Packing halls in small food and parcel plants still stack cartons by hand, shift after shift. They need a palletizing cell with a six-axis collaborative arm that works beside people without a fence. It fills one Euro pallet while a person changes the other. It must slow down when someone comes near, and stop before they can be hurt. Cartons come from the customer's own conveyor, which is not part of the cell.

The cell is moved between lines by hand pallet truck and may be fixed to the floor where it works. A failure of power or air must not drop a carton. It is a middle-priced product. Processes and suppliers are open.

| Subject | Target or limit |
|---|---|
| Volume | 40 a year |
| Payload at the flange, gripper included | 10 kg |
| Reach, first axis to tool flange | 1,418 mm |
| Cartons | up to 7 kg, 400 × 300 mm or larger, from 100 mm high |
| Pallets | two, EN 13698-1, 1,200 × 800 × 144 mm |
| Stack, pallet included | 1,250 mm |
| Pace, nobody near | 6 cartons a minute |
| Placing | within 5 mm |
| Floor area with both pallets | 3.0 × 2.0 m |
| Mass without pallets | 400 kg |
| Truck forks | 540 mm across, each 160 wide, 85 high when lowered |
| Pallet pushed against its stops | 2 kN |
| Person leaning on the operator panel's edge | 300 N |
| Supply | 230 V single-phase, 10 A; air at 6 bar |
| Hold after air fails | 2 s |
| Tool flange | ISO 9409-1-50-4-M6 |
| Hall | 5 to 35 °C, dusty, wiped down |
| Safety | EN ISO 10218-2 |

---

**Reaching two pallets from one spot**

The far corner of the pallet decides the layout. I stand the arm between the two pallets, nearly level with their middles. The smallest carton in the worst corner then has its centre 975 mm out and 444 mm along, which is 1,071 mm from the first axis. The other layout has the arm at the head of two pallets lying side by side. With the first axis only 100 mm from them, the farthest carton is at about 1,100 and 650, or 1,278 mm. That is out of reach with a plumb tool, so it loses.

The links are 710 and 540 mm, with 160 mm from wrist to flange and the wrist 150 mm to one side. In line that gives √(1,410² + 150²) = 1,418 mm. With the tool plumb only the two links count, 1,250 mm. The gripper's face lies 285 mm below the wrist. With the arm's foot at 790 mm the shoulder is at 1,035 mm, near the middle of the wrist's working heights. On top of a 1,250 mm stack the wrist is 500 mm above the shoulder and needs √(1,060² + 500²) = 1,172 mm. Over a 100 mm carton in the first layer it needs 1,175 mm. A lifting column would add an axis that these numbers don't call for.

**Torque along the arm**

Full load, stretched level, tool plumb: the payload puts 10 × 9.81 × 1.25 = 123 N m on J2. I estimate the links at another 163 N m, so 286 against a rating of 280 and a peak of 459. At the farthest carton in the first layer the upper arm is nearly level but the forearm slopes down, so it stays below 104 + 163 = 267. J3 sees about 83 N m against 120. J4 carries the sideways wrist and, with the gripper turned outward, its 38 mm offset: at most 12.5 × 9.81 × 0.188 = 23 N m against 48. With a plumb tool J5 holds only the gripper's 38 mm offset, under 4 N m against 31, and J6 only turns the load. J1 swings about 30 kg m², so 280 N m brings it to 120°/s in roughly 0.22 s.

Planetary gears are the alternative. Three minutes of backlash at 1,250 mm is already 1.1 mm, and I want a hole through each joint for the wires. So each joint is a cartridge: frameless motor, strain wave gear at 120:1 or 100:1, crossed roller bearing, torque sensor, brake and encoder round a hollow shaft. J2 at its rating delivers 280 × 2.09 = 586 W from a 900 W motor. Its 4 N m brake holds 480 N m at the output. Four cartridge sizes cover six axes. Housings, shafts and gear cases are turned, and the shafts' seats are ground. Motors, gear sets, brakes and bearings are bought.

The links are hollow A356 castings with walls of 4.5 to 6 mm. At 40 a year a die never pays, and milling closed, curved hollows from solid isn't practical, so they are sand cast on cores, heat treated, then milled at the seats. Sand asks for draft from the parting and for thick seats that can be fed, so I have the first castings radiographed. Service covers are printed in PA12.

**Column and deck**

The column is 82.55 mm square stainless tube with a 6.35 mm wall. Stiffness sets it. Under the 286 N m of full stretch with a plumb tool its head tilts 286,000 × 582 / (193,000 × 1.72 × 10⁶) = 0.00050 rad, or 0.63 mm at the tool. A 60 × 5 tube would give 2.1 mm, more than a third of the placing allowance.

Under the deck sheets lies a welded steel frame with a 12.7 mm plate on top. The plate takes the threads for everything that stands on the deck and is also the ballast, about 85 kg. The end sheets have fork openings 176 mm wide and 120 mm high. At 112 mm, raised forks would touch the sheet's edge 2.6 mm before the cross tubes; at 120 mm they lift on the tubes, with 5.4 mm left to the edge. The air tank, cables and hoses keep to the middle or run high under the plate.

Each pallet stop is an L of stainless tube that slides over a steel stub on the frame. A 2 kN push at the pallet's outer edge gives 2 × 0.78 = 1.56 kN m at the stub's first bolt holes, its weakest section. Over about 15,000 mm³ that is 104 MPa, without counting the floor anchor behind the corner. The pocket is 821 mm wide for an 800 mm pallet.

The stainless sheet and tube work is laser cut, folded, sawn and welded, which needs no tooling.

**Gripping any lid**

Suction cups need a place on each carton that suits them. A foam face with many small cells doesn't. It has 32 cells of 3.26 cm², so 104 cm², which gives about 418 N at 0.4 bar. Half covered it would give 209 N against 69 N of carton, if the ejector keeps up with the open cells. A 1.2 mm orifice over each cell throttles the open ones. Body, stem, plate and air parts come to about 2.4 kg, so a 7 kg carton makes 9.4 kg.

The suction valve is open without current, the ejector has a non-return valve, and a 2 l tank feeds it when plant air fails.

**Seeing people without a fence**

One scanner in the middle would be blinded by the stacks. Three are needed: one at the foot of the operator's post and one at the outer corner of each pallet stop, looking out just above the 180 mm stops. Their warning fields slow the arm. Their protective fields ramp it down and then take the torque off. The side that the arm is locked out of gets a smaller field, so its pallet can be changed.

The panel sits on a folded 3 mm tray. 300 N on its upper edge makes 69 N m at the tray's root. Bare sheet would see 69,000 / 154 = 448 MPa, past yield. Two ribs bring the worst section to about 55 MPa.

**Wires, heat and putting it together**

Each cartridge has its own loom, threaded on the bench and joined to the next by two plug pairs under a cover. A joint can be changed with no wire unpinned, though for J1 four tool wires must be unsoldered from the sockets in the foot's connector plate. Two screened cables plug into the arm's foot, so the arm comes off whole once the same four wires are loose. Air and gripper wires run outside in a 25 mm conduit, held by swivelling clamps. The joints have no hard stops, and an overrun past a plain software limit could tear the air hose and drop a carton. So the controller has safety-rated axis limits, each set inside the joint's travel by at least its stopping distance.

The controller stands under a hood. A fan blows 60 m³/h straight into it, and 200 W warms that air by 10 K.

The order is frame, deck sheets, pallet stops, column, cabinet and air parts. The arm comes next, built on the bench from the base outward, then gripper, hose, post, scanners and covers. Floor anchors, axis zeros, axis limits and scanner fields come last.

**The targets, one by one**

- Volume, 40 a year: met; no piece needs more tooling than casting patterns, core boxes and jigs.
- Payload 10 kg: not yet shown for palletizing with a plumb tool. J2's limit of 267 N m is close to its rated 280 and rests on estimated links, which must be weighed. With tool and carton stretched out in line, J2 needs about 325 N m and J3 about 123, above rating and below peak. That pose may be passed through, not held. Whether the buyer needs it held is still to be asked; J2 and J3 would then need larger gears.
- Reach 1,418 mm: met.
- Cartons: met by reach, 1,175 of 1,250 mm. The 9.4 kg leaves out the flange's hose clamp and conduit, so all of it is to be weighed. Grip on soft or dusty lids, and with some cells open, is to be tested.
- Pallets: met, two pockets 821 mm wide, open at the near end.
- Stack: missed. The reach is enough for about 1,410 mm at the far corner, but the hose's loop beside the shoulder stands some 545 mm out from the first axis, and the pallet begins at 325. In the arm's home pose the loop meets any stack higher than about 750 mm, so it has to be led closer to the arm.
- Pace: to be tested. The motors add up to 2,760 W and the controller has 1,000 W, so they can't all work at full power together.
- Placing: to be tested.
- Floor area: met, 2.65 × 1.65 m over scanners and anchor feet.
- Mass: met by estimate, between 280 and 325 kg; to be weighed.
- Forks: they fit, with 6 mm at the outer sides. When raised they lift on the cross tubes, clear of the end sheets.
- Pallet push: 104 MPa in the stub and 64 in the tube over it, against yields of 235 and 205; the bolted joint between them, and the rail's wall where the stub is welded on, are to be tested.
- Panel load: met, 55 MPa against a yield of 205.
- Supply: met, 1,100 W or 4.8 A, and about 8 A at a plain rectifier's power factor of 0.6, against 10. The ejector takes 3 to 6 bar.
- Hold after air fails: about 3 s by estimate; to be tested. In a power cut suction stays on, but the arm can't set the carton down; how long it holds if plant air then fades is to be worked out.
- Tool flange: met, four M6 on a 50 mm circle.
- Hall: seals, filters and temperature to be tested.
- Safety: missed until the two weak spots below are put right; stopping distances and fields, the smaller ones too, to be worked out before release and tested on site.
- Cost: not costed; parts and work must be priced to show whether it is middle-priced.

Two weak spots remain, and the cell can't be released before both are put right. The model still has both. The hose loops stand well out from shoulder, elbow and wrist, and could catch. With people alongside, those at elbow and wrist must be drawn in as well as the shoulder's, and whether the hose then still follows every joint is to be worked out. The isolator's knob has 18 mm to the post in front of it, so it has to be turned from the side. That is too awkward for cutting the mains in a hurry: the switch must move to where a hand reaches it freely, at least 0.6 m above the floor as EN 60204-1 asks, and its new place and wiring are to be worked out.

design.py (build123d, millimetres) builds the pieces and their assembly, and ends with product, the parts list, where each made piece names the folder of its shop programs. Part 1 of 5:

FILE: design.py
"""Two-place palletizing cell with a six-axis collaborative arm: 10 kg payload, 1418 mm reach."""
import math
from collections import defaultdict
from contextlib import contextmanager
from dataclasses import dataclass
from functools import cache, partial

from build123d import *


# ---------------------------------------------------------------- standards and fits
PITCH = {2: 0.4, 2.5: 0.45, 3: 0.5, 4: 0.7, 5: 0.8, 6: 1.0, 8: 1.25, 10: 1.5, 12: 1.5}  # M12: the fine thread of a gland
CLEAR = {2.5: 2.9, 3: 3.4, 4: 4.5, 5: 5.5, 6: 6.6, 8: 9, 10: 11}  # ISO 273 medium
COUNTERBORE = {3: 6.5, 4: 8, 5: 10, 6: 11, 8: 15}
CAP_HEAD = {2.5: (4.5, 2), 3: (5.5, 2.5), 4: (7, 3), 5: (8.5, 4), 6: (10, 5), 8: (13, 6)}  # ISO 4762: head, key
WASHER = {3: (7, 0.5), 4: (9, 0.8), 5: (10, 1), 6: (12, 1.6)}  # ISO 10644, captive on its screw: outside, thickness
BUTTON_HEAD = {3: (5.7, 1.65, 2), 4: (7.6, 2.2, 2.5), 5: (9.5, 2.75, 3), 6: (10.5, 3.3, 4)}  # ISO 7380: head, height, key
BEARINGS = {6701: (12, 18, 4), 6702: (15, 21, 4), 6704: (20, 27, 4), 6803: (17, 26, 5), 6804: (20, 32, 7), 6805: (25, 37, 7), 6806: (30, 42, 7), 6807: (35, 47, 7)}
PLAY, PILOT_PLAY, TIGHT, LEAD_IN = 0.04, 0.1, 0.02, 0.4  # turned pilots and bond lines, pilots in milled bores, bonded or sliding bearing seats, chamfers
JOURNAL, RUBBER_GRIP = 0.01, 0.3  # oversize of ground bearing seats (ISO 286 m5), and of rubber in a bore
GEAR_PLAY = 0.006  # the pilots that centre flexspline and circular spline on each other
CAM_GRIP, CAM_PLAY = 0.02, 0.01  # oversize of the wave generator's ground seat, and play of the two bores that centre it in the circular spline
SHAFT_SEALS = {12: (16, 3), 15: (20, 3), 20: (26, 4), 25: (32, 4), 30: (37, 4), 35: (42, 4)}  # springless sealing rings: outside and width by shaft
LIGHT_SNAP, HEAVY_SNAP = (1.2, 1.75, 1.3, 0.4), (1.5, 2.3, 1.6, 0.5)  # snap rings, series SW and SB: thickness, height, and the groove's width and depth
WAVE_SPRING_H, WAVE_SPRING_N = 2, 60  # bearing preload springs: working height and force
CLINCH = {3: (4.2, 6.3, 1.5), 4: (5.4, 7.9, 2)}  # self-clinching nuts: shank, body, height
DOWEL_D, DOWEL_L, DOWEL_GRIP = 3, 10, 0.01  # the holes that keep the torque dowels are reamed so much under size
SPACER_AF, SPACER_STUD, STUD_FACE = 5, 6, 10.5
RING_T = 0.8  # a ring terminal under a screw head
THIN, SHEET, SKIN, STOUT, PLATE, SLAB = 1.21, 1.52, 1.9, 3.04, 9.53, 12.7  # stock gauges

# ---------------------------------------------------------------- arm
MOUNT_Z = 790
J2_HEIGHT, UPPER_ARM_L, FOREARM_L, WRIST_OFFSET, FLANGE_DROP = 245, 710, 540, 150, 160
J2_Z = MOUNT_Z + J2_HEIGHT
J3_Z = J2_Z + UPPER_ARM_L
J1_FACE, J2_FACE, J3_FACE, J5_FACE, J6_FACE = 98, 118, 70, 60, 100  # where each drive is screwed to its link
J4_FACE = 150
SEAM = 1  # running gap between two links
FLANGE_SCREWS, GEAR_SCREWS = 8, 12
HEAD_OVER, ROTOR_GAP, LIP_RAMP, HUB_SET_SCREW = 2, 0.8, (0.6, 2), 2
PILOT, SEAL_W, SEAL_H, CAP_T, CAP_RIM, CAP_LIP, BOARD_T = 1.5, 5, 3, 8, 2.5, 3, 1.6
STATOR_Z, ORING_Z, ORING_CORD, GROOVE_W, GROOVE_DEPTH = -7, -4, 1.5, 2, 1.15
HUB_SLOT = 0.6  # a sensor dowel's radial room in output bearing and flexspline
TERMINAL_W, SLOT_W, SLOT_DEPTH = 9, 10, 8  # the stator's terminal bar and its slot
BOARD_PINS = ("+5V",) * 3 + ("GND",) * 3 + ("A", "A", "B", "B", "BAT", "BAT", "TA", "TB", "SCREEN")  # each net: in, onward, to the gauges
BRAKE_SCREW, ENCODER_T, FLAT, FLAT_PLAY = 2.5, 4, 0.5, 0.05
SET_SCREW, SET_SCREW_L, LINER_T = 4, 6, 0.4
COVER_WALL, GASKET_T, GASKET_GAP, RIM_T, BOSS_DEPTH, COVER_SEAT = 3, 1.5, 1, 7, 15, 4  # gaskets: closed-cell EPDM foam, squeezed by a third
COLLAR_WALL, GASKET_W, EAR_W = 1.2, 4.5, 9


@dataclass(frozen=True)
class Snap:
    """A snap ring on a shaft (side 1) or in a bore (side -1). It bears at z, and its groove lies that way from there."""
    seat: int
    z: float
    way: int = 1
    side: int = 1

    section = property(lambda s: LIGHT_SNAP if s.seat < (25 if s.side > 0 else 33) else HEAVY_SNAP)
    floor = property(lambda s: s.seat - 2 * s.side * s.section[3])
    rim = property(lambda s: s.floor + 2 * s.side * s.section[1])
    span = property(lambda s: sorted((s.z, s.z + s.way * s.section[2])))


@dataclass(frozen=True)
class Drive:
    """One size of joint cartridge. Its z runs toward the output, from the face of the link that carries it."""
    size: int
    ratio: int
    watts: int
    rated: int
    peak: int
    stator_d: int
    stator_l: int
    rotor_d: int
    brake_d: int
    brake_l: int
    brake_nm: float
    flange_d: int
    flange_t: int
    flange_circle: int
    flange_screw: int
    gear_d: int
    gear_circle: int
    gear_screw: int
    flex_d: int
    spline_w: int
    cup_l: int
    cam_d: float
    head_d: int
    roller_w: int
    race_d: int
    roller_d: float
    sensor_t: int
    hub_d: int
    hub_circle: int
    hub_screw: int
    hub_places: int
    rim_bore: int
    link_circle: int
    link_screw: int
    link_screws: int
    web_t: int
    front_bearing: int
    rear_bearing: int
    tube_bearing: int
    tube_stock: float

    motor_d = property(lambda d: d.stator_d + 16)
    cap_circle = property(lambda d: d.stator_d + 7)
    tube_d = property(lambda d: BEARINGS[d.tube_bearing][0])
    tube_bore = property(lambda d: d.tube_stock - 3)
    rotor_bore = property(lambda d: BEARINGS[d.front_bearing][0] - 1)
    tail_d = property(lambda d: BEARINGS[d.rear_bearing][0] - 0.5)
    skirt_bore = property(lambda d: max(d.flange_d + 1, d.link_circle + 30))
    spot_face = property(lambda d: WASHER[d.link_screw][0] + 0.5)
    terminal_r = property(lambda d: d.stator_d / 2 + 2)
    back_z = property(lambda d: STATOR_Z - d.stator_l - 4)
    cap_z = property(lambda d: d.back_z - CAP_T)
    brake_z = property(lambda d: d.cap_z - d.brake_l)
    board_z = property(lambda d: d.brake_z - 7.5)
    tube_z = property(lambda d: d.board_z - 2.5)
    land_z = property(lambda d: d.flange_t + PILOT)
    case_z = property(lambda d: d.flange_t + d.spline_w)
    head_z = property(lambda d: d.case_z + HEAD_OVER)
    rear_z = property(lambda d: d.cap_z + CAP_LIP)
    collar_z = property(lambda d: d.rear_z + BEARINGS[d.rear_bearing][2])
    boss_z = property(lambda d: d.collar_z + CAP_LIP)
    head_snap = property(lambda d: Snap(d.head_d, d.head_z - round(1.2 + d.head_d / 12, 1)))
    tail_snap = property(lambda d: Snap(BEARINGS[d.rear_bearing][0], d.rear_z, way=-1))
    cap_snap = property(lambda d: Snap(BEARINGS[d.rear_bearing][1], d.collar_z, side=-1))
    front_z = property(lambda d: d.flange_t - BEARINGS[d.front_bearing][2])
    spring_z = property(lambda d: d.front_z - WAVE_SPRING_H)
    steady_z = property(lambda d: d.head_z - BEARINGS[d.tube_bearing][2])
    roller_z = property(lambda d: d.flange_t + d.cup_l)
    sensor_z = property(lambda d: d.roller_z + d.roller_w)
    out_z = property(lambda d: d.sensor_z + d.sensor_t)
    gauge_plug_z = property(lambda d: d.out_z + d.hub_screw + 2)
    earth_face = property(lambda d: Plane((d.motor_d / 2, 0, STATOR_Z - d.stator_l / 2), (0, 1, 0), (1, 0, 0)))
    flange_holes = property(lambda d: circle_of(d.flange_circle, FLANGE_SCREWS))
    gear_holes = property(lambda d: circle_of(d.gear_circle, GEAR_SCREWS, 0))
    hub_dowels = property(lambda d: circle_of(d.hub_circle, d.hub_places)[::d.hub_places // 2])
    hub_holes = property(lambda d: [at for at in circle_of(d.hub_circle, d.hub_places) if at not in d.hub_dowels])
    link_holes = property(lambda d: circle_of(d.link_circle, d.link_screws))
    cap_holes = property(lambda d: circle_of(d.cap_circle, 4, -45))
    brake_holes = property(lambda d: circle_of(d.brake_d - 6, 3, 30))
    flange_dowel = property(lambda d: [(d.flange_circle / 2, 0)])
    link_dowel = property(lambda d: [(0, d.link_circle / 2)])


# Rows: ratings; motor; brake; flange; gear; output bearing and sensor; next link
SIZE_32 = Drive(size=32, ratio=120, watts=900, rated=280, peak=459, stator_d=94, stator_l=26, rotor_d=56, brake_d=76, brake_l=17, brake_nm=4,
                flange_d=130, flange_t=10, flange_circle=120, flange_screw=5, gear_d=110, gear_circle=100, gear_screw=5, flex_d=82, spline_w=16, cup_l=34, cam_d=58.9, head_d=42,
                roller_w=15, race_d=82, roller_d=6, sensor_t=11, hub_d=56, hub_circle=43, hub_screw=6, hub_places=12, rim_bore=82,
                link_circle=97, link_screw=6, link_screws=12, web_t=8, front_bearing=6807, rear_bearing=6806, tube_bearing=6805, tube_stock=25.4)
SIZE_25 = Drive(size=25, ratio=100, watts=500, rated=120, peak=204, stator_d=76, stator_l=24, rotor_d=46, brake_d=62, brake_l=14, brake_nm=2,
                flange_d=110, flange_t=9, flange_circle=101, flange_screw=4, gear_d=88, gear_circle=77, gear_screw=4, flex_d=64, spline_w=12, cup_l=28, cam_d=45.2, head_d=32,
                roller_w=12, race_d=62, roller_d=4.5, sensor_t=10, hub_d=46, hub_circle=35, hub_screw=5, hub_places=10, rim_bore=64,
                link_circle=76, link_screw=5, link_screws=8, web_t=8, front_bearing=6806, rear_bearing=6805, tube_bearing=6704, tube_stock=20.637)
SIZE_20 = Drive(size=20, ratio=100, watts=200, rated=48, peak=107, stator_d=60, stator_l=20, rotor_d=36, brake_d=50, brake_l=12, brake_nm=0.7,
                flange_d=94, flange_t=8, flange_circle=85, flange_screw=4, gear_d=72, gear_circle=63, gear_screw=3, flex_d=52, spline_w=10, cup_l=24, cam_d=35.6, head_d=25,
                roller_w=10, race_d=50, roller_d=3.5, sensor_t=9, hub_d=37, hub_circle=28, hub_screw=4, hub_places=10, rim_bore=51,
                link_circle=62, link_screw=4, link_screws=8, web_t=8, front_bearing=6805, rear_bearing=6804, tube_bearing=6702, tube_stock=15.875)
SIZE_17 = Drive(size=17, ratio=100, watts=130, rated=31, peak=70, stator_d=50, stator_l=18, rotor_d=30, brake_d=42, brake_l=12, brake_nm=0.5,
                flange_d=80, flange_t=8, flange_circle=73, flange_screw=3, gear_d=62, gear_circle=54, gear_screw=3, flex_d=44, spline_w=8, cup_l=20, cam_d=30.3, head_d=22,
                roller_w=8, race_d=42, roller_d=3, sensor_t=8, hub_d=32, hub_circle=23, hub_screw=4, hub_places=8, rim_bore=44,
                link_circle=52, link_screw=3, link_screws=8, web_t=6, front_bearing=6804, rear_bearing=6803, tube_bearing=6701, tube_stock=12.7)
DRIVES = {1: SIZE_32, 2: SIZE_32, 3: SIZE_25, 4: SIZE_20, 5: SIZE_17, 6: SIZE_17}
TRAVEL = {1: 180, 2: 180, 3: 270, 4: 190, 5: 180, 6: 225}  # degrees each way from the arm's zero, at which the tool points along the forearm
HOME = {1: 0, 2: 0, 3: 0, 4: 0, 5: -90, 6: 0}
SPEED = {1: 120, 2: 120, 3: 180, 4: 180, 5: 180, 6: 180}  # degrees a second
AXES = {  # each cartridge's frame; its wires leave toward -x
    1: Plane((0, 0, MOUNT_Z + J1_FACE), (0, 1, 0), (0, 0, 1)),
    2: Plane((J2_FACE, 0, J2_Z), (0, 0, -1), (1, 0, 0)),
    3: Plane((J3_FACE, 0, J3_Z), (0, 1, 0), (1, 0, 0)),
    4: Plane((0, J4_FACE, J3_Z), (1, 0, 0), (0, 1, 0)),
    5: Plane((J5_FACE, FOREARM_L, J3_Z), (0, -1, 0), (1, 0, 0)),
    6: Plane((WRIST_OFFSET, FOREARM_L, J3_Z - J6_FACE), (-1, 0, 0), (0, 0, -1)),
}
GROMMETS = {4: 5.4, 6: 2.8}  # bores of the sleeves that grip the wires in a tube's end
BRIDGE_LIFT = {1: 10, 2: 30, 3: 10, 4: 25, 5: 20, 6: 25}  # spacers under each cable bridge
FEED_BRIDGES = (2, 5, 6)  # these cartridges carry a second bridge, for the loom that feeds them


@dataclass(frozen=True)
class Hatch:
    """A slanted service opening: a point of its plane, the direction it faces, its screws in degrees round the rim, and the place of the link's earth screw."""
    at: tuple
    facing: int
    screw: int
    spots: tuple
    earth: tuple = ()

    @property
    def plane(self):
        return Plane(self.at, polar(1, self.facing + 90), polar(1, self.facing))


@dataclass(frozen=True, eq=False)
class Link:
    """A hollow casting, drawn flat on its parting. Each row is an oval section: x, y inside the bend, x, y outside it, and half the width."""
    frame: Plane
    rows: tuple
    wall: float
    seats: tuple  # the axes whose cartridges it carries
    sockets: tuple  # the axes whose outputs it is screwed to
    hatches: tuple

    @property
    def webs(self):
        return [n for n in self.sockets if n != 4]

    def axis(self, n):
        return Plane(self.frame.location.inverse() * AXES[n].location)


SHOULDER = Link(Plane((0, 0, J2_Z), (1, 0, 0), (0, -1, 0)), (
    (78, -146, -78, -146, 78), (78, -122, -78, -100, 78), (77, -82, -75, 42, 76), (80, -76, -67, 67, 75), (87, -73, -44, 75, 75),
    (104, -72, 66, 74, 73), (118, -72, 118, 72, 72)), 5.5, (2,), (1,), (Hatch((-3, 3), 133, 4, (0, 90, 180, 270), (56, 48)),))
UPPER_ARM = Link(SHOULDER.frame, (
    (119, 72, 119, -72, 72), (140, 72, 160, -72, 72), (158, 72, 238, -71, 72), (171, 77, 283, -54, 72), (176, 92, 299, -4, 71),
    (173, 150, 288, 130, 64), (163, 240, 277, 240, 60), (150, 380, 271, 380, 60), (142, 520, 271, 520, 63), (139, 590, 273, 640, 65),
    (138, 616, 273, 722, 65), (129, 637, 258, 759, 65), (108, 646, 222, 775, 65), (90, 646, 125, 774, 64), (71, 646, 71, 774, 64)),
    6, (), (2, 3), (Hatch((252, 0), -20, 4, (0, 58, 125, 180, 235, 302)), Hatch((219, 710), 28, 4, (40, 110, 180, 250, 320))))
ELBOW = Link(Plane((0, 0, J3_Z)), (
    (70, 64, 70, -64, 64), (68, 64, 30, -65, 65), (66, 64, -24, -66, 66), (65, 65, -55, -55, 66), (64, 66, -66, -24, 66),
    (61, 100, -63, 80, 62), (55, 150, -55, 150, 55)), 6, (3, 4), (), (Hatch((-19, -19), 225, 3, (45, 135, 225, 315), (-48, 0)),))
FOREARM = Link(ELBOW.frame, (
    (55, 151, -55, 151, 55), (53, 220, -53, 220, 53), (49, 330, -49, 330, 49), (49, 440, -52, 460, 52), (50, 484, -54, 554, 54),
    (52, 491, -42, 582, 54), (56, 493, -14, 594, 54), (58, 494, 30, 591, 50), (60, 494, 60, 586, 46)),
    6, (5,), (4,), (Hatch((-2, 542), 135, 3, (45, 135, 225, 315), (55, 0)),))
WRIST = Link(Plane((0, FOREARM_L, J3_Z), (1, 0, 0), (0, -1, 0)), (
    (61, -46, 61, 46, 46), (78, -46, 100, 46, 46), (93, -46, 165, 52, 47), (100, -49, 189, 42, 47), (103, -56, 198, 16, 47),
    (103, -76, 197, -55, 47), (103, -100, 197, -100, 47)), 4.5, (6,), (5,), (Hatch((149, -1), 45, 3, (45, 135, 225, 315), (50, 0)),))
LINKS = {"Shoulder": SHOULDER, "Upper arm": UPPER_ARM, "Elbow": ELBOW, "Forearm": FOREARM, "Wrist": WRIST}
COVERS = {"Shoulder": (SHOULDER, 0), "Arm foot": (UPPER_ARM, 0), "Arm head": (UPPER_ARM, 1), "Elbow": (ELBOW, 0), "Forearm": (FOREARM, 0), "Wrist": (WRIST, 0)}
RING_NECKS = {1: (148, SEAM, 14), 6: (89, -20, 0)}  # under the green rings: diameter, from and to along the axis
MOUTH = {1: 20, 2: 10, 3: 10, 4: 10, 5: 10}  # how far in a skirt is thickened for its seal
ADAPTER_D, ADAPTER_BORE, ADAPTER_L, ADAPTER_SCREW, ADAPTER_SCREWS = 90, 72, 20, 5, 12  # between J4's sensor and the forearm
ADAPTER_SCREW_Y, ADAPTER_HEAD_R = 215, 52.7  # the heads lie under the rear strap
SEAT_T = {1: 12, 2: 12, 3: 10, 4: 10, 5: 9, 6: 9}

BASE_D, BASE_WAIST_D, BASE_NECK_D, BASE_RIM_H, BASE_WAIST_Z = 190, 146, 134, 22, 77
BASE_CIRCLE, BASE_PAD_Z, BASE_BORE = 170, 16, 168
BOX_W, BOX_H, BOX_Y, BOX_WALL = 100, 66, -120, 8  # connector box
WINDOW_W, WINDOW_H, WINDOW_R, WINDOW_Z, BOX_FLOOR = 72, 34, 6, 34, 6
SOCKET_XS, BOX_SCREWS = (20, 29), (86, 48)
GLANDS = {"motors": (-22, 20, 12.6), "signals": (3, 16, 9.5)}  # place, thread and cable
BASE_DOWEL, BASE_DOWEL_CIRCLE, BASE_DOWEL_DEEP, BASE_EARTH_R, BASE_EARTH_Z = 6, 146, 8, 71, 7  # in the bolt bosses
ISO_CIRCLE, ISO_RECESS, ISO_PILOT, ISO_STEP, ISO_DOWEL, ISO_THREAD = 50, 31.5, 63, 5, 6, 10  # ISO 9409-1-50-4-M6
TOOL_FLANGE_D, TOOL_Z = 92, FLANGE_DROP - J6_FACE
CHAMBER_H, FLANGE_BORE = 9, 20
SERVICE_LIFT, SERVICE_R, GUARD_R, GUARD_H, GUARD_WALL = 30, 47, 48, 34, 2  # in the foot of the upper arm
CELL_D, CELL_L, CELL_X, CELL_Y = 17, 45, -57, 6  # CR17450
CLAMP_SPAN, GUARD_HOLES = 48, [(22, 26), (23, -35)]

# ---------------------------------------------------------------- gripper and hose
STEM_L, STEM_D, STEM_FLANGE_T, STEM_FOOT_T = 70, 34, 8, 10
STEM_PILOT, DRIVER_HOLE, BLOW_PORT = 3, 10.5, (-50, -14)
PAD_L, PAD_W, PAD_H, PAD_R, PAD_SHIFT, FOAM_T = 230, 120, 35, 18, -38, 20
PAD_WALL, PAD_ROOF, PORT_D, PORT_SEAL = 15, 15, 6, 8
ORIFICE_D, FOAM_CELL = 1.2, (20, 17)  # the orifices throttle the cells that a carton leaves open
EJECTOR, EJECTOR_AT, VALVE_X = (92, 24, 30), (22, -44.5), -26
HOSE_D, HOSE_BORE = 25, 18.5  # IEC 61386 size 25, the thickest conduit that still winds round the wrist at the ends of J5 and J6
CLAMP_D, CLAMP_W, STRAP_W, STRAP_T, CLAMP_STAND, CUFF_D, CUFF_L = 56, 24, 22, 2.5, 36, 36, 30
BALL_D, BALL_W, BALL_PLAY, GUIDE_BORE, GUIDE_MOUTH = 48, 30, 0.2, 30, 39  # in each clamp a ball grips the hose, or lets it slide
SLIDING_CLAMP = 3
WRAP_D = 14  # the spiral-wrapped tail between conduit and column
HOSE_MOUTH, MOUTH_WAY, MOUTH_RISE = (0, -195, 746), -60, 20
STRAPS = {"Lower arm strap": ("Upper arm", 222, 203, 95), "Upper arm strap": ("Upper arm", 206, 513, 90),  # link, its middle there, and the clamp's angle round it
          "Rear forearm strap": ("Forearm", 0, ADAPTER_SCREW_Y, 63), "Front forearm strap": ("Forearm", 0, 368, 60)}
FLANGE_CLAMP, CLAMP_SWIVELS, LATCH_ANGLE = -58, (0, -22, 34, 0, 0), -40
BALL_TILTS = ((23, 2), (-22, 15), (0, 0), (1, -16), (-3, 3))  # as the hose sets each ball: round the link, and away from it

# ---------------------------------------------------------------- cell
DECK_Z, DECK_W, DECK_NEAR, DECK_FAR, DECK_SEAM, DECK_HEM = 180, 640, -750, 700, 95, 6
BALLAST_Z = DECK_Z - SKIN - SLAB
SIDE_GAP, SHIM_W, SHIM_L = STOUT, 20, 120  # the sheets drop over the welded frame with this gap a side; a shim of the gauge that fits fills it at each screw
FRAME_W, FRAME_L, FRAME_Y = DECK_W - 2 * (SKIN + SIDE_GAP), DECK_FAR - DECK_NEAR - 2 * SKIN, (DECK_NEAR + DECK_FAR) / 2
RAIL_W, RAIL_H, CROSS_W, TUBE_WALL = 38.1, 127, 50.8, 4.76
BLOCK_W, BLOCK_L = 25.4, 12  # tapped blocks and foot bosses
RAIL_X = (FRAME_W - RAIL_W) / 2
CROSS_YS, FOOT_SPAN = (-130, 230), 1300
FORK_X, FORK_W, FORK_H = 188, 176, 120
DECK_SCREW_YS, SIDE_SCREW_YS, SIDE_SCREW_Z, CLADDING_HOLE = (-725, -325, 70, 120, 620), (-725, 70, 120, 620), 145, 7
END_SCREW_X, END_SCREW_Z = FRAME_W / 2 - TUBE_WALL - BLOCK_W / 2, BALLAST_Z - RAIL_H - BLOCK_W / 2
CABLE_HOLE, CABLE_HOLE_YS, POST_HOLE = (70, 50), (-400, -250, 160), 60
GUIDE_W, GUIDE_H, GUIDE_WALL, GUIDE_X, GUIDE_NEAR, GUIDE_BOLT_XS, NOSE_L = 50.8, 177.8, 2.7, 1192, 168, (375, 450), 18
STUB_L, LUG_X, LUG_W, LUG_Z, LUG_REACH = 190, 1100, 60, 45, 30  # a stub in each guide's root and a foot behind its corner
STUB_Y, STUB_Z, GUIDE_Z = DECK_FAR - GUIDE_WALL - RAIL_W / 2, DECK_Z - GUIDE_WALL - RAIL_H / 2, DECK_Z - GUIDE_H / 2
STUB_BOLTS, GUIDE_HOLE = (135, 36, 415), 13  # four bolts draw the guide's back wall onto its stub: their spans and their middle
CLEAT_LEGS, CLEAT_H, CLEAT_SCREW = (44, 52), 140, -15
BEAM_Y = DECK_FAR - GUIDE_W / 2
GROMMET_HOLE, LANE_X, LANE_Z = 25, 70, 100  # the scanners' conduits run between the fork lanes
TANK_D, TANK_L, TANK_Y, TANK_DROP, TANK_FEET, TANK_WINDOW = 100, 280, 445, 60, (116, 180), (230, 130)  # under the deck
AIR_UNIT_AT, AIR_UNIT_L, AIR_PORT_Z, AIR_UNIT_FEET = (-258, 450), 120, 110, [(-30, 0), (30, 0)]  # left of the hood
COLUMN_W, COLUMN_WALL, COLUMN_FOOT, COLUMN_BOLTS, COLUMN_TOP = 82.55, 6.35, 186, 150, 200
GUSSET_W, GUSSET_H, TOP_T = 46, 80, 15
COLUMN_DOWEL, COLUMN_DOWELS = 8, [(-40, -75), (40, 75)]
DOWEL_SLIP, DOWEL_SLOT = 0.03, 3  # the foot has a slip hole for one dowel, and for the other a slot that points at it
DUCT_W, DUCT_L, DUCT_Z, DUCT_SLOT_X, DUCT_SLOT_W, DUCT_TIE_Z = 52, 385, 295, 18, 7, 494
CORD_D, CORD_CLAMP_W, CORD_CLAMP_EYE, CORD_CLAMP_TAB = 8, 20, (13, 6.5), 1.6  # DIN 3016 clamps
TRIM_T, TRIM_LAP = 1.5, 6  # rubber over the duct's cut ends
CABINET_W, CABINET_L, CABINET_H, CABINET_Y = 190, 496, 508, -344
BACK_PLATE, BACK_STUDS, RAIL_L, RAIL_ZS = 430, 400, 380, (-60, 110)
VENT_W, VENT_HOLE, CABINET_VENT_Z, ISOLATOR_Z, BUTTON_HOLE = 114, 92, 590, 276, 22.5
KEY_W, KEY_REACH, ISOLATOR_CIRCLE = 3.2, 24.1, 38  # IEC 60947-5-1 key notch, and four screws under the knob
FAN_W, FAN_DEEP, FAN_HOLE, FAN_Z, FAN_SCREWS, FAN_SPIGOT, FAN_SEAL_T = 160, 55, 124, 170, 144, 17, 6  # behind the hood
VENT_DEEP = 5  # leaves 16 to the controller's back
LIP_L, LIP_LAP, LIP_H, LIP_PLAY = 410, 19, 12, 1  # inside the door
HOOD_W, HOOD_L, HOOD_H, HOOD_Y, HOOD_R = 350, 524, 410, 366, 6
HOOD_VENT, HOOD_NOTCH, HOOD_SCREW_Y, HOOD_FLANGE_W = (92, 330), (75, 96, 88), 170, 30
CONTROLLER, CONTROLLER_Y, CONTROLLER_FEET = (277, 410, 370), 402, (304, 340)
POST_W, POST_Y, KNEE_Z, NECK_L, SLOPE = 76.2, -686, 684, 106, 30
POST_FOOT, POST_BOLT_X = (220, 122), 86
PANEL_W, PANEL_H, PANEL_T, PANEL_Y, PANEL_BACK, VESA = 320, 224, 50, 160, -15, 75
RIB_L, RIB_H, RIB_X = 165, 32, 22  # under the panel's tray
PANE_W, PANE_H = 313, 217
PANE_T, PANE_ROOM, PANE_BED, PANE_LAP = 2, 1.2, 1, 8
LAMP_W, LAMP_DEEP, LAMP_H, LAMP_Z, LAMP_SCREWS = 72, 50, 184, 460, (14, 156)
SCANNER_AXIS, HOOP_R, SCANNER_H, SCANNER_SCREWS = 74, 60, 140, (96, 70)
SCANNER_ZS, SCANNER_Y, STAND_W, STAND_DEEP, STAND_H = (190, 162), 578, 124, 44, 120
HOOP_H, BAND_H, BAND_TOP, BAND_SLOT, BAND_SLOT_ARC, ROOF_Z, ROOF_L = 20, 54, 134, 10, (22, 82), 424, 150
ROOF_SCREWS = [(side * 25, ROOF_Z + 22) for side in (-1, 1)]
PLUG_X, PLUG_YS, PLUG_SCREWS, PLUG_CUTOUT = 245, (350, 500), (32, 83), (34, 64)  # heavy-duty size 10 B
CONDUIT_D, CONDUIT_WALL, CONDUIT_X, CONDUIT_L = 22.225, 1.5, 560, 510
PALLET_L, PALLET_W, PALLET_H, PALLET_AT = 1200, 800, 144, (725, 44)  # EN 13698-1

UP = (Align.CENTER, Align.CENTER, Align.MIN)
DOWN = (Align.CENTER, Align.CENTER, Align.MAX)


# ================================================================ features that many pieces share
def polar(r, angle):
    return r * math.cos(math.radians(angle)), r * math.sin(math.radians(angle))


def circle_of(d, count, start=None):
    """A bolt circle; it straddles the x axis unless a start angle is given."""
    return [polar(d / 2, (180 / count if start is None else start) + 360 * k / count) for k in range(count)]


def corners(a, b, x=0, y=0):
    return [(x + i * a / 2, y + j * b / 2) for i, j in ((-1, -1), (1, -1), (1, 1), (-1, 1))]


def level(z, plane=Plane.XY):
    return plane.offset(z)


def under(z, plane=Plane.XY):
    """The same level seen from behind: x stays, y turns round."""
    return Plane(plane.offset(z).origin, plane.x_dir, -plane.z_dir)


def half_turned(plane):
    return Plane(plane.origin, -plane.x_dir, plane.z_dir)


def flipped(points):
    """A pattern as it is seen from behind."""
    return [(x, -y) for x, y in points]


def holes(face, points, d, depth):
    with BuildSketch(face) as sketch:
        with Locations(*points):
            Circle(d / 2)
    extrude(sketch.sketch, -depth, mode=Mode.SUBTRACT)


def tapped(face, points, d, depth):
    """Blind threads, with the core hole three pitches deeper."""
    holes(face, points, d, depth)
    holes(face, points, round(d - PITCH[d], 2), depth + 3 * PITCH[d])


def disc(d, z0, z1, plane=Plane.XY, at=(0, 0)):
    return Solid.make_cylinder(d / 2, z1 - z0, Plane(plane.from_local_coords((*at, z0)), plane.x_dir, plane.z_dir))


def broken(steps):
    """A turned outline (diameter, z[, chamfer]) as (radius, z) corners."""
    points = []
    for before, (d, z, *edge), after in zip(steps[-1:] + steps[:-1], steps, steps[1:] + steps[:1]):
        here = Vector(d / 2, z)
        cut = [here + (Vector(s[0] / 2, s[1]) - here).normalized() * edge[0] for s in (before, after)] if edge else [here]
        points += [(p.X, p.Y) for p in cut]
    return points


def turned(steps, plane=Plane.XY, mode=Mode.ADD):
    with BuildSketch(Plane(plane.origin, plane.x_dir, -plane.y_dir)) as sketch:
        with BuildLine():
            Polyline(*broken(steps), close=True)
        make_face()
    revolve(sketch.sketch, Axis(plane.origin, plane.z_dir), mode=mode)


def ring(bore, d, z0, z1):
    return [(bore, z0), (d, z0), (d, z1), (bore, z1)]


def folded(plane, points, t, width, radius=None):
    """Bent sheet: its middle runs through the points, and it reaches half its width to each side of the plane."""
    with BuildSketch(plane) as sketch:
        path = [Vector(p) for p in points]
        ways = [(b - a).normalized() for a, b in zip(path, path[1:])]
        mitres = [Vector(-(a + b).Y, (a + b).X) / (1 + a.dot(b)) for a, b in zip(ways[:1] + ways, ways + ways[-1:])]
        sides = {s: [p + m * (s * t / 2) for p, m in zip(path, mitres)] for s in (1, -1)}
        Polygon(*sides[-1], *sides[1][::-1], align=None)
        for k in range(1, len(path) - 1):
            for s in (1, -1):
                inside = ways[k - 1].cross(ways[k]).Z * s > 0
                fillet(sketch.vertices().sort_by_distance(sides[s][k])[0], (radius or t) + (0 if inside else t))
    extrude(sketch.sketch, width / 2, both=True)


def box_tube(plane, w, h, wall, length):
    with BuildSketch(plane) as sketch:
        RectangleRounded(w, h, 2 * wall)
        RectangleRounded(w - 2 * wall, h - 2 * wall, wall, mode=Mode.SUBTRACT)
    extrude(sketch.sketch, length)


def pad(plane, points, w, h, amount, r=0, mode=Mode.ADD):
    with BuildSketch(plane) as sketch:
        with Locations(*points):
            RectangleRounded(w, h, r) if r else Rectangle(w, h)
    extrude(sketch.sketch, amount, mode=mode)


def pocket(face, points, w, h, depth, r=0):
    pad(face, points, w, h, -depth, r, Mode.SUBTRACT)


MIDDLE = [(0, 0)]


# ================================================================ the arm's skin
@cache
def stations(rows):
    """Sections at even steps on a smooth run through the rows."""
    steps = [(math.dist(a[:2], b[:2]) + math.dist(a[2:4], b[2:4])) / 2 for a, b in zip(rows, rows[1:])]
    rates = [[(v - u) / h for u, v in zip(a, b)] for a, b, h in zip(rows, rows[1:], steps)]
    slopes = [rates[0], *([2 * p * q / (p + q) if p * q > 0 else 0 for p, q in zip(a, b)] for a, b in zip(rates, rates[1:])), rates[-1]]
    out, count = [], min(round(sum(steps) / 6), 90)
    for i in range(count + 1):
        s, k = i * sum(steps) / count, 0
        while k < len(steps) - 1 and s > steps[k]:
            s, k = s - steps[k], k + 1
        t, h = s / steps[k], steps[k]
        out.append([(1 + 2 * t) * (1 - t) ** 2 * a + t * (1 - t) ** 2 * h * p + t * t * (3 - 2 * t) * b + t * t * (t - 1) * h * q
                    for a, b, p, q in zip(rows[k], rows[k + 1], slopes[k], slopes[k + 1])])
    return [out[0], *([(p + 2 * q + r) / 4 for p, q, r in zip(*three)] for three in zip(out, out[1:], out[2:])), out[-1]]


@cache
def skin(link, inset=0):
    """The link's outer body, or the one that lies inset within it. Both halves lean in from the parting, for draft."""
    rows, sections = stations(link.rows), []
    for k, row in enumerate(rows):
        before, after = rows[max(k - 1, 0)], rows[min(k + 1, len(rows) - 1)]
        across, ends = Vector(row[2] - row[0], row[3] - row[1]), []
        for i, side in ((0, 1), (2, -1)):
            normal = Vector(before[i + 1] - after[i + 1], after[i] - before[i]).normalized()
            ends.append(Vector(row[i], row[i + 1]) + normal * (inset if normal.dot(across) * side > 0 else -inset))
        centre, u, w = (ends[0] + ends[1]) / 2, (ends[0] - ends[1]) / 2, Vector(0, 0, row[4] - inset)
        turns = [math.pi * i / 8 for i in range(9)]
        sections.append(Wire([Edge.make_spline([centre + (u * math.cos(t) + w * math.sin(t)) * half for t in turns],
                                               [(w * way - u * 0.03) * (half * math.pi / 8) for way in (1, -1)],
                                               parameters=list(range(9)), scale=False) for half in (1, -1)]))
    return Solid.make_loft(sections)


def slab(hatch, z0, z1):
    return disc(300, z0, z1, hatch.plane)


@cache
def rim_line(link, hatch, inset):
    """Points round a hatch, one a degree of its length, from the tip that lies toward its x."""
    cut = skin(link, inset).cut(slab(hatch, 0, 150)).faces().filter_by(GeomType.PLANE).sort_by_distance(hatch.plane.origin)[0]
    edge = cut.outer_wire()
    points = [hatch.plane.to_local_coords(edge @ (k / 360)) for k in range(360)]
    first = max(range(360), key=lambda k: points[k].X)
    points = points[first:] + points[:first]
    return [(p.X, math.copysign(p.Y, 180 - k)) for k, p in enumerate(points)]


def hatch_screws(link, hatch):
    line = rim_line(link, hatch, link.wall + 2.5)
    return [(round(line[k][0]), round(line[k][1])) for k in hatch.spots]


def rim_sketch(link, hatch, inset, bosses=False, ear=()):
    with BuildSketch() as sketch:
        with BuildLine():
            Spline(*rim_line(link, hatch, inset)[5::10], periodic=True)
        make_face()
        if bosses:
            with Locations(*hatch_screws(link, hatch)):
                Circle(hatch.screw + 2.5, mode=Mode.SUBTRACT)
        if ear:
            with Locations(ear):
                SlotCenterPoint((0, 6) if ear[1] else (math.copysign(6, ear[0]), 0), (0, 0), EAR_W, mode=Mode.SUBTRACT)
    return sketch.sketch.face()


def hatch_opening(link, hatch, reach):
    outline = level(-RIM_T - 1, hatch.plane) * rim_sketch(link, hatch, link.wall + 2.5, bosses=True, ear=hatch.earth)
    return Solid.extrude(outline, hatch.plane.z_dir * (RIM_T + 1 + reach))


def web_back(n):
    """With a millimetre for the spot faces."""
    return DRIVES[n].out_z + DRIVES[n].web_t + 1


def adapter_screw_faces(r, axis=Plane.XY):
    """No tool reaches down the forearm to a web, so it is screwed from outside to an adapter on J4's output"""
    return [Plane(axis.location * Plane((*at, ADAPTER_SCREW_Y - J4_FACE), (0, 0, 1), at).location) for at in circle_of(2 * r, ADAPTER_SCREWS)]


@cache
def link_room(link):
    """The hollow of a link, less its seats, seal lands, dished webs or collar, rims and bosses"""
    with BuildPart() as room:
        add(skin(link, link.wall))
        for n in link.seats:
            add(disc(DRIVES[n].flange_d + 24, -SEAT_T[n], 8, link.axis(n)), mode=Mode.SUBTRACT)
            if n in RING_NECKS:
                neck, start, _ = RING_NECKS[n]
                turned([(neck - 9, 0), (neck + 9, 0), (neck + 9, start - 12), (neck - 9, start - 2)], link.axis(n), Mode.SUBTRACT)
        for n in link.sockets:
            d, wide = DRIVES[n], DRIVES[n].flange_d - 4
            add(disc(d.flange_d + 34, -8, MOUTH[n], link.axis(n)), mode=Mode.SUBTRACT)
            front, back = d.out_z - 2, web_back(n)
            if n in link.webs:
                turned([(0, front), (wide - 8, front), (wide + 44, front - 26), (wide + 54, front - 20), (wide, back), (0, back)], link.axis(n), Mode.SUBTRACT)
            else:
                end = d.out_z + ADAPTER_L + 4
                turned([(ADAPTER_D - 5, front), (ADAPTER_D + 15, front - 15), (ADAPTER_D + 15, end + 15), (ADAPTER_D - 5, end)], link.axis(n), Mode.SUBTRACT)
        for hatch in link.hatches:
            for x, y in hatch_screws(link, hatch):
                with BuildSketch(hatch.plane):
                    with Locations(Location((x, y), math.degrees(math.atan2(2 * y, x)))):
                        SlotCenterPoint((8, 0), (0, 0), 2 * hatch.screw + 4)
                extrude(amount=-BOSS_DEPTH, mode=Mode.SUBTRACT)
        for n in link.seats:
            add(disc(DRIVES[n].motor_d + 2, DRIVES[n].board_z - 6, -SEAT_T[n] - 0.5, link.axis(n)))
        for hatch in link.hatches:
            add(slab(hatch, -RIM_T, 150), mode=Mode.SUBTRACT)
    return [s for s in room.solids() if s.volume > 1000]


def seat_features(n, axis):
    """Pilot bore, screw circle and dowel hole for a cartridge"""
    d, depth = DRIVES[n], SEAT_T[n] + 0.5
    turned([(0, 1), (d.motor_d + 4, 1), (d.motor_d, -1), (d.motor_d, -depth), (0, -depth)], axis, Mode.SUBTRACT)
    holes(axis, d.flange_holes, d.flange_screw, depth)
    holes(axis, d.flange_dowel, DOWEL_D, depth)


def web_studs(n):
    """Where spacers stand on the two webs of the upper arm."""
    return {2: [polar(SIZE_32.link_circle / 2, a) for a in (30, 120, 270)], 3: SIZE_25.cap_holes}.get(n, [])


def skirt_features(n, axis):
    """Seal bore and the room round a cartridge's flange"""
    d = DRIVES[n]
    seal, land = d.flange_d + 2 * SEAL_H, SEAM + 1 + SEAL_W
    turned([(0, 0), (seal + 3, 0), (seal, SEAM + 0.5), (seal, land), (d.skirt_bore, land), (d.skirt_bore, MOUTH[n] + 0.5), (0, MOUTH[n] + 0.5)], axis, Mode.SUBTRACT)


def collar_features(axis):
    """Bore, shoulder and countersunk holes for the adapter"""
    add(disc(ADAPTER_D, MOUTH[4], SIZE_20.out_z + ADAPTER_L, axis), mode=Mode.SUBTRACT)
    sink, hole = 2.24 * ADAPTER_SCREW, CLEAR[ADAPTER_SCREW]  # ISO 10642
    for face in adapter_screw_faces(ADAPTER_HEAD_R, axis):
        turned([(0, -10), (hole, -10), (hole, (hole - sink) / 2), (sink + 3, 1.5), (0, 1.5)], face, Mode.SUBTRACT)


def web_features(n, axis):
    """Pilot, screw circle and dowel hole for a cartridge's output"""
    d = DRIVES[n]
    add(disc(d.gear_d, d.out_z - 2.5, d.out_z, axis), mode=Mode.SUBTRACT)
    back = level(d.out_z + d.web_t + 1.5, axis)
    for points, size in ((MIDDLE, d.rim_bore), (d.link_holes, CLEAR[d.link_screw]), (d.link_dowel, DOWEL_D)):
        holes(back, points, size, d.web_t + 2)
    holes(back, d.link_holes, d.spot_face, 1.5)
    if web_studs(n):
        holes(back, web_studs(n), 3, d.web_t + 2)
        holes(back, web_studs(n), STUD_FACE, 1.5)


def make_link(link):
    with BuildPart() as casting:
        add(skin(link))
        for hatch in link.hatches:
            add(slab(hatch, 0, 150), mode=Mode.SUBTRACT)
        add(link_room(link), mode=Mode.SUBTRACT)
        for hatch in link.hatches:
            add(hatch_opening(link, hatch, 1), mode=Mode.SUBTRACT)
            tapped(hatch.plane, hatch_screws(link, hatch), hatch.screw, 2 * hatch.screw + 2)
            if hatch.earth:
                tapped(hatch.plane, [hatch.earth], 3, RIM_T + 1)
        for n in link.seats:
            seat_features(n, link.axis(n))
        for n in link.sockets:
            skirt_features(n, link.axis(n))
            if n in link.webs:
                web_features(n, link.axis(n))
            else:
                collar_features(link.axis(n))
        for n in set(RING_NECKS) & set(link.seats + link.sockets):
            neck, start, end = RING_NECKS[n]
            turned(ring(neck, neck + 20, start - (n in link.sockets), end + (n in link.seats)), link.axis(n), Mode.SUBTRACT)
    return casting.part


def adapter_outline():
    """A close slide fit in the forearm's bored seat, so that the radial screws clamp the two together."""
    d, outside = SIZE_20, ADAPTER_D - TIGHT
    return [(d.gear_d, d.out_z - 2, LEAD_IN), (outside, d.out_z - 2, LEAD_IN), (outside, d.out_z + ADAPTER_L, 1), (ADAPTER_BORE, d.out_z + ADAPTER_L, 1),
            (ADAPTER_BORE, d.out_z + d.web_t), (d.rim_bore, d.out_z + d.web_t, LEAD_IN), (d.rim_bore, d.out_z), (d.gear_d, d.out_z)]


def make_forearm_adapter():
    d = SIZE_20
    with BuildPart() as adapter:
        turned(adapter_outline())
        holes(level(d.out_z + d.web_t), d.link_holes, CLEAR[d.link_screw], d.web_t)
        holes(level(d.out_z + d.web_t), d.link_dowel, DOWEL_D, d.web_t)
        for face in adapter_screw_faces(ADAPTER_D / 2):
            holes(face, MIDDLE, ADAPTER_SCREW, 10)
    return adapter.part


def make_cover(link, index):
    hatch = link.hatches[index]
    screws, bore = hatch_screws(link, hatch), COUNTERBORE[hatch.screw]
    with BuildPart() as room:
        add(skin(link, COVER_WALL))
        add(slab(hatch, -1, 150), mode=Mode.INTERSECT)
        for x, y in screws:
            with BuildSketch(level(-2, hatch.plane)):
                with Locations(Location((x, y), math.degrees(math.atan2(2 * y, x)))):
                    SlotCenterPoint((10, 0), (0, 0), bore + 4)
            extrude(amount=80, mode=Mode.SUBTRACT)
    with BuildPart() as cover:
        add(skin(link))
        add(slab(hatch, GASKET_GAP, 150), mode=Mode.INTERSECT)
        add(room.solids().sort_by(SortBy.VOLUME)[-1], mode=Mode.SUBTRACT)
        add([disc(CLEAR[hatch.screw] + 2 * COLLAR_WALL, 0, GASKET_GAP + 1, hatch.plane, at) for at in screws])  # collars stop on the rim and set the squeeze
        holes(level(80, hatch.plane), screws, bore, 80 - COVER_SEAT)
        holes(level(80, hatch.plane), screws, CLEAR[hatch.screw], 80)
    return cover.part


def make_gasket(link, index):
    hatch = link.hatches[index]
    outline, opening = rim_sketch(link, hatch, 0.3), rim_sketch(link, hatch, link.wall + 2.5, bosses=True)
    with BuildPart() as gasket:
        with BuildSketch():
            add(outline)
            add(opening, mode=Mode.SUBTRACT)
        extrude(amount=GASKET_T)
        holes(level(GASKET_T), hatch_screws(link, hatch), CLEAR[hatch.screw] + 2 * COLLAR_WALL + 0.2, GASKET_T)
    return gasket.part


def rebate(face, points, w, h, r):
    """A gasket's bed round an opening, so that the lid clamps on metal"""
    pocket(face, points, w + 2 * GASKET_W, h + 2 * GASKET_W, GASKET_GAP, r + GASKET_W)


def make_frame_gasket(w, h, r):
    with BuildPart() as gasket:
        pad(Plane.XY, MIDDLE, w + 2 * GASKET_W, h + 2 * GASKET_W, GASKET_T, r + GASKET_W)
        pocket(level(GASKET_T), MIDDLE, w, h, GASKET_T, r)
    return gasket.part


BOX_FACE = Plane((0, BOX_Y, WINDOW_Z), (1, 0, 0), (0, -1, 0))
BASE_DOWELS, BASE_EARTH = circle_of(BASE_DOWEL_CIRCLE, 2, 45), [polar(BASE_EARTH_R, -45)]


def base_casting(stock=0):
    """The flared foot with its connector box; stock lies on the faces that are machined."""
    with BuildPart() as base:
        with BuildSketch(Plane.XZ):
            with BuildLine():
                rim, waist = (BASE_D / 2 - 0.6, BASE_RIM_H), (BASE_WAIST_D / 2, BASE_WAIST_Z)
                Polyline(waist, (BASE_NECK_D / 2 + 0.6, BASE_WAIST_Z), (BASE_NECK_D / 2, J1_FACE + stock), (0, J1_FACE + stock), (0, -stock), (BASE_D / 2, -stock), rim)
                RadiusArc(rim, waist, 95)
            make_face()
        revolve()
        with BuildSketch(level(-stock)):
            with Locations((0, (BOX_Y - 3.5) / 2)):
                RectangleRounded(BOX_W + 3, 3.5 - BOX_Y, 5)
        extrude(amount=BOX_H + stock, taper=1.5)
        if not stock:
            pad(BOX_FACE, MIDDLE, 2 * BOX_W, 2 * BOX_H, 10, mode=Mode.SUBTRACT)
        with Locations(*[(x, y, BASE_PAD_Z + 1) for x, y in circle_of(BASE_CIRCLE + 6, 4)]):
            Cone(13, 15, BASE_WAIST_Z - BASE_PAD_Z - 6, align=UP, mode=Mode.SUBTRACT)
    return base.part


def base_room(stock=0):
    with BuildPart() as room:
        turned([(0, -stock), (BASE_BORE, -stock), (BASE_BORE - 2, BASE_RIM_H - 4), (BASE_WAIST_D, 40), (BASE_WAIST_D - 18, 68), (SIZE_32.motor_d + 6, J1_FACE - SEAT_T[1] - 8),
                (SIZE_32.motor_d - 5, J1_FACE - SEAT_T[1] - 8), (SIZE_32.motor_d - 7, J1_FACE + stock), (0, J1_FACE + stock)])
        holes(level(J1_FACE), circle_of(BASE_CIRCLE + 6, 4), 44, J1_FACE + stock)
        with BuildSketch(level(BOX_FLOOR)):
            with Locations((0, (BOX_Y + BOX_WALL) / 2)):
                RectangleRounded(BOX_W - 3 * BOX_WALL, -BOX_Y - BOX_WALL, 5)
        extrude(amount=BOX_H - 10 - BOX_FLOOR, taper=2)
    return room.part

def make_base():
    d, top = DRIVES[1], Plane((0, 0, J1_FACE), AXES[1].x_dir)
    casting, room = base_casting(), base_room()
    with BuildPart() as base:
        add(casting)
        add(room, mode=Mode.SUBTRACT)
        turned([(0, 1), (d.motor_d + 4, 1), (d.motor_d, -1), (d.motor_d, -SEAT_T[1] - 9), (0, -SEAT_T[1] - 9)], top, Mode.SUBTRACT)
        tapped(top, d.flange_holes, d.flange_screw, 10)
        holes(top, d.flange_dowel, DOWEL_D, 8)
        holes(level(BASE_PAD_Z + 2), circle_of(BASE_CIRCLE, 4), COUNTERBORE[8], 2)
        holes(level(BASE_PAD_Z), circle_of(BASE_CIRCLE, 4), CLEAR[8], BASE_PAD_Z)
        holes(under(0), flipped(BASE_DOWELS), BASE_DOWEL, BASE_DOWEL_DEEP)
        holes(under(0), flipped(BASE_EARTH), COUNTERBORE[8], BASE_EARTH_Z)
        tapped(under(BASE_EARTH_Z), flipped(BASE_EARTH), 4, 8)
        pocket(BOX_FACE, MIDDLE, WINDOW_W, WINDOW_H, BOX_WALL + 6, WINDOW_R)
        rebate(BOX_FACE, MIDDLE, WINDOW_W, WINDOW_H, WINDOW_R)
        tapped(BOX_FACE, corners(*BOX_SCREWS), 4, 9)
    return base.part


BASE_SOCKETS = [(SOCKET_XS[0], 7), (SOCKET_XS[1], -6)]


def make_connector_plate():
    with BuildPart() as plate:
        pad(Plane.XY, MIDDLE, BOX_W - 2, BOX_H - 4, STOUT, 4)
        holes(level(STOUT), corners(*BOX_SCREWS), CLEAR[4], STOUT)
        for x, thread, _ in GLANDS.values():
            holes(level(STOUT), [(x, 0)], thread + 0.3, STOUT)
        holes(level(STOUT), BASE_SOCKETS, 8, STOUT)
    return plate.part


def make_base_ring():
    neck, _, top = RING_NECKS[1]
    low = BASE_WAIST_Z + 2 * SEAM - J1_FACE  # the ledge below is left as cast
    with BuildPart() as band:
        turned([(neck - 6, low), (neck, low, 0.5), (156, top - 5), (156, top), (neck + 0.3, top, 0.5), (neck + 0.3, 0), (neck - 6, low + 8)])
    return band.part


def make_wrist_ring():
    neck, start, end = RING_NECKS[6]
    with BuildPart() as band:
        turned([(neck + 0.3, start, 0.4), (94, start), (94, end, 0.4), (neck + 0.3, end)])
    return band.part


def tool_flange_outline():
    d, seal = SIZE_17, SIZE_17.flange_d + 2 * SEAL_H
    return [(seal, SEAM, 0.5), (TOOL_FLANGE_D, SEAM, 0.5), (TOOL_FLANGE_D, TOOL_Z - ISO_STEP, 1), (ISO_PILOT - TIGHT, TOOL_Z - ISO_STEP), (ISO_PILOT - TIGHT, TOOL_Z, LEAD_IN),
            (ISO_RECESS, TOOL_Z, LEAD_IN), (ISO_RECESS, TOOL_Z - ISO_STEP), (FLANGE_BORE, TOOL_Z - ISO_STEP), (FLANGE_BORE, d.out_z + CHAMBER_H), (d.rim_bore - 2, d.out_z + CHAMBER_H),
            (d.rim_bore - 2, d.out_z), (d.gear_d, d.out_z), (d.gear_d, d.out_z - 2, LEAD_IN), (d.flange_d + 2, d.out_z - 2), (d.flange_d + 2, SEAM + 1 + SEAL_W), (seal, SEAM + 1 + SEAL_W)]


TOOL_SOCKET = Plane((0, 1 - TOOL_FLANGE_D / 2, SIZE_17.out_z + 5), (1, 0, 0), (0, -1, 0))


def make_tool_flange():
    d, face = SIZE_17, level(TOOL_Z)
    with BuildPart() as flange:
        turned(tool_flange_outline())
        holes(face, d.link_holes, CLEAR[d.link_screw], TOOL_Z - d.out_z)
        holes(face, d.link_holes, COUNTERBORE[d.link_screw], TOOL_Z - d.out_z - d.web_t)
        tapped(face, circle_of(ISO_CIRCLE, 4), 6, ISO_THREAD)
        holes(face, [(ISO_CIRCLE / 2, 0)], ISO_DOWEL, 5)
        holes(face, d.link_dowel, DOWEL_D, TOOL_Z - d.out_z)
        holes(level(1, TOOL_SOCKET), MIDDLE, 10, 1)
        holes(TOOL_SOCKET, MIDDLE, 8, 9)
        holes(TOOL_SOCKET, MIDDLE, 7, 28)
    return flange.part


# ================================================================ joint cartridges
def seal_seat(shaft, bearing_z):
    """Bore and floor for the sealing ring that lies behind a bearing."""
    bore, w = SHAFT_SEALS[shaft]
    return bore, bearing_z - w - 0.2


def motor_housing_outline(d):
    shaft, seat, _ = BEARINGS[d.front_bearing]
    (seal, floor), wall = seal_seat(shaft, d.spring_z), STATOR_Z + ROTOR_GAP
    return [(d.stator_d, d.back_z, LEAD_IN), (d.motor_d - 0.6, d.back_z, LEAD_IN), (d.motor_d - 0.6, -9), (d.motor_d - PILOT_PLAY, -8), (d.motor_d - PILOT_PLAY, 0), (d.flange_d, 0, 0.3),
            (d.flange_d, d.land_z - LIP_RAMP[1]), (d.flange_d - 2 * LIP_RAMP[0], d.land_z), (d.gear_d + CAM_PLAY, d.land_z, 0.3), (d.gear_d + CAM_PLAY, d.flange_t),
            (seat + CAM_PLAY, d.flange_t, LEAD_IN), (seat + CAM_PLAY, d.spring_z), (seal, d.spring_z, LEAD_IN), (seal, floor), (shaft + 2, floor), (shaft + 2, wall),
            (d.stator_d - 4, wall), (d.stator_d - 4, STATOR_Z), (d.stator_d, STATOR_Z)]


def gear_thread(d):
    return d.gear_screw + 3.5


def make_motor_housing(d):
    with BuildPart() as housing:
        turned(motor_housing_outline(d))
        turned(ring(d.motor_d - 2 * GROOVE_DEPTH, d.motor_d, ORING_Z - GROOVE_W / 2, ORING_Z + GROOVE_W / 2), mode=Mode.SUBTRACT)
        holes(level(d.land_z), d.flange_holes, CLEAR[d.flange_screw], d.land_z)
        holes(level(d.land_z), d.flange_dowel, DOWEL_D, d.land_z)
        tapped(level(d.flange_t), d.gear_holes, d.gear_screw, gear_thread(d))
        tapped(under(d.back_z), d.cap_holes, 3, 8)
        holes(d.earth_face, MIDDLE, SET_SCREW, 9)
        pad(level(d.back_z), [(0, d.terminal_r)], SLOT_W, 20, SLOT_DEPTH, mode=Mode.SUBTRACT)
    return housing.part


def snap_groove(s):
    turned(ring(*sorted((s.floor, s.seat + s.side)), *s.span), mode=Mode.SUBTRACT)


def end_cap_outline(d):
    seat = BEARINGS[d.rear_bearing][1]
    return [(seat - 3, d.cap_z, 0.3), (d.brake_d + 4, d.cap_z, LEAD_IN), (d.brake_d + 4, d.back_z - CAP_RIM), (d.motor_d - 0.6, d.back_z - CAP_RIM, LEAD_IN),
            (d.motor_d - 0.6, d.back_z), (d.stator_d - PLAY, d.back_z), (d.stator_d - PLAY, d.back_z + PILOT, LEAD_IN),
            (seat + 5, d.back_z + PILOT), (seat + 5, d.boss_z, 0.3), (seat + TIGHT, d.boss_z, 0.3), (seat + TIGHT, d.rear_z), (seat - 3, d.rear_z)]


def make_end_cap(d):
    with BuildPart() as cap:
        turned(end_cap_outline(d))
        snap_groove(d.cap_snap)
        holes(under(d.cap_z), d.cap_holes, CLEAR[3], CAP_T)
        holes(level(d.back_z + PILOT), d.brake_holes, BRAKE_SCREW, CAP_T + PILOT)
        pad(level(d.cap_z), [(0, d.terminal_r + 4)], SLOT_W + 2, 20, CAP_T + PILOT, 3.5, Mode.SUBTRACT)
    return cap.part


def journals(d):
    """Diameter, from and to of the ground seats of the two bearings and the wave generator."""
    return ((BEARINGS[d.rear_bearing][0] + JOURNAL, d.cap_z - 0.5, d.collar_z), (BEARINGS[d.front_bearing][0] + JOURNAL, STATOR_Z, d.flange_t),
            (d.head_d + CAM_GRIP, d.flange_t + 2, d.head_z))


def rotor_shaft_outline(d, stock=0):
    front, rear, over, head = BEARINGS[d.front_bearing][0], BEARINGS[d.rear_bearing][0], JOURNAL + stock, d.head_d + CAM_GRIP + stock
    seat, (seal, floor) = BEARINGS[d.tube_bearing][1], seal_seat(d.tube_d, d.steady_z)
    bore, tail, z = d.tube_d + 1, d.brake_z - 1 - ENCODER_T, d.flange_t
    return [(bore, tail), (d.tail_d - 1 - PLAY, tail, 0.3), (d.tail_d - 1 - PLAY, d.brake_z - 1), (d.tail_d - PLAY, d.brake_z - 1, 0.3), (d.tail_d - PLAY, d.cap_z - 0.5),
            (rear + over, d.cap_z), (rear + over, d.collar_z), (rear + 1.9, d.collar_z), (d.rotor_bore - PLAY, d.collar_z + 1.5), (d.rotor_bore - PLAY, STATOR_Z),
            (front + over, STATOR_Z, 0.3), (front + over, z), (front + 3.5, z), (front + 3.5, z + 1), (d.head_d + 4, z + 1), (d.head_d + 4, z + 2), (head, z + 2),
            (head, d.head_z, LEAD_IN), (seat + TIGHT, d.head_z, LEAD_IN), (seat + TIGHT, d.steady_z), (seal, d.steady_z, 0.2), (seal, floor), (bore, floor)]


def drive_flats(d):
    """Diameter, from and to of the seats of the brake's hub and the wave generator, whose two flats back up the bond and the press fit."""
    return (d.tail_d, d.brake_z - 1, d.cap_z - 0.5), (d.head_d, d.flange_t + 2, d.head_z)


def flats(seat, z0, z1, mode, deep=FLAT):
    pad(level(z0), [(side * seat / 2, 0) for side in (-1, 1)], 2 * deep, 2.2 * math.sqrt(seat * FLAT), z1 - z0, mode=mode)


def make_rotor_shaft(d):
    with BuildPart() as shaft:
        turned(rotor_shaft_outline(d))
        snap_groove(d.head_snap)
        snap_groove(d.tail_snap)
        for seat in drive_flats(d):
            flats(*seat, Mode.SUBTRACT, FLAT + FLAT_PLAY)
    return shaft.part


def gear_case_lip(d):
    return d.flex_d + 5 - GEAR_PLAY


def gear_case_outline(d, stock=0):
    lip = gear_case_lip(d) + stock
    return [(d.flex_d + 2, d.case_z - PILOT), (lip, d.case_z - PILOT, 0.3), (lip, d.case_z), (d.gear_d, d.case_z, 0.3),
            (d.gear_d, d.roller_z, 0.3), (lip, d.roller_z), (lip, d.roller_z + PILOT, 0.3), (d.flex_d + 2, d.roller_z + PILOT)]


def make_gear_case(d):
    with BuildPart() as case:
        turned(gear_case_outline(d))
        holes(level(d.roller_z), d.gear_holes, CLEAR[d.gear_screw], d.cup_l)
    return case.part


def sensor_outline(d):
    pilot = d.tube_d + 4 - PLAY
    return [(d.tube_d + TIGHT, d.sensor_z - 2, 0.3), (pilot, d.sensor_z - 2, 0.3), (pilot, d.sensor_z), (d.hub_d - 1, d.sensor_z), (d.hub_d - 1, d.sensor_z + 1),
            (d.gear_d - PILOT_PLAY, d.sensor_z + 1, 0.3), (d.gear_d - PILOT_PLAY, d.out_z, LEAD_IN), (d.tube_d + TIGHT, d.out_z, LEAD_IN)]


def sensor_windows(d):
    """Radius, width and half angle of the four slots that leave the gauged beams."""
    r, w = (d.hub_d + d.rim_bore) / 4, (d.rim_bore - d.hub_d) / 2
    return r, w, round(45 - math.degrees((w + d.sensor_t) / 2 / r))


def make_torque_sensor(d):
    r, w, half = sensor_windows(d)
    with BuildPart() as sensor:
        turned(sensor_outline(d))
        for angle in range(45, 360, 90):
            with BuildSketch(level(d.out_z)):
                with BuildLine(mode=Mode.PRIVATE):
                    middle = CenterArc((0, 0), r, angle - half, 2 * half)
                SlotArc(middle, w)
            extrude(amount=-d.sensor_t, mode=Mode.SUBTRACT)
        for points, size in ((d.hub_holes, CLEAR[d.hub_screw]), (d.hub_dowels, d.hub_screw - DOWEL_GRIP), (d.link_holes, d.link_screw), (d.link_dowel, DOWEL_D)):
            holes(level(d.out_z), points, size, d.sensor_t)
    return sensor.part


def make_cable_tube(d):
    """Ground for the steady bearing and the seal, whose lip is led over its tumbled end on a mounting cone."""
    with BuildPart() as tube:
        turned(ring(d.tube_bore, d.tube_d - TIGHT, d.tube_z, d.out_z))
    return tube.part


def make_liner(d):
    """Stands out of both ends of the tube, so that the twisting wires touch no steel edge."""
    with BuildPart() as liner:
        turned(ring(d.tube_bore - 2 * LINER_T, d.tube_bore - PLAY, d.tube_z - 1, d.out_z + 1))
    return liner.part


def board_notches(d):
    """Round bites in the rim, through which the motor's and the brake's plugs are reached."""
    return [((0, d.terminal_r + 2), 9), ((0, -d.terminal_r - 2), 9)]
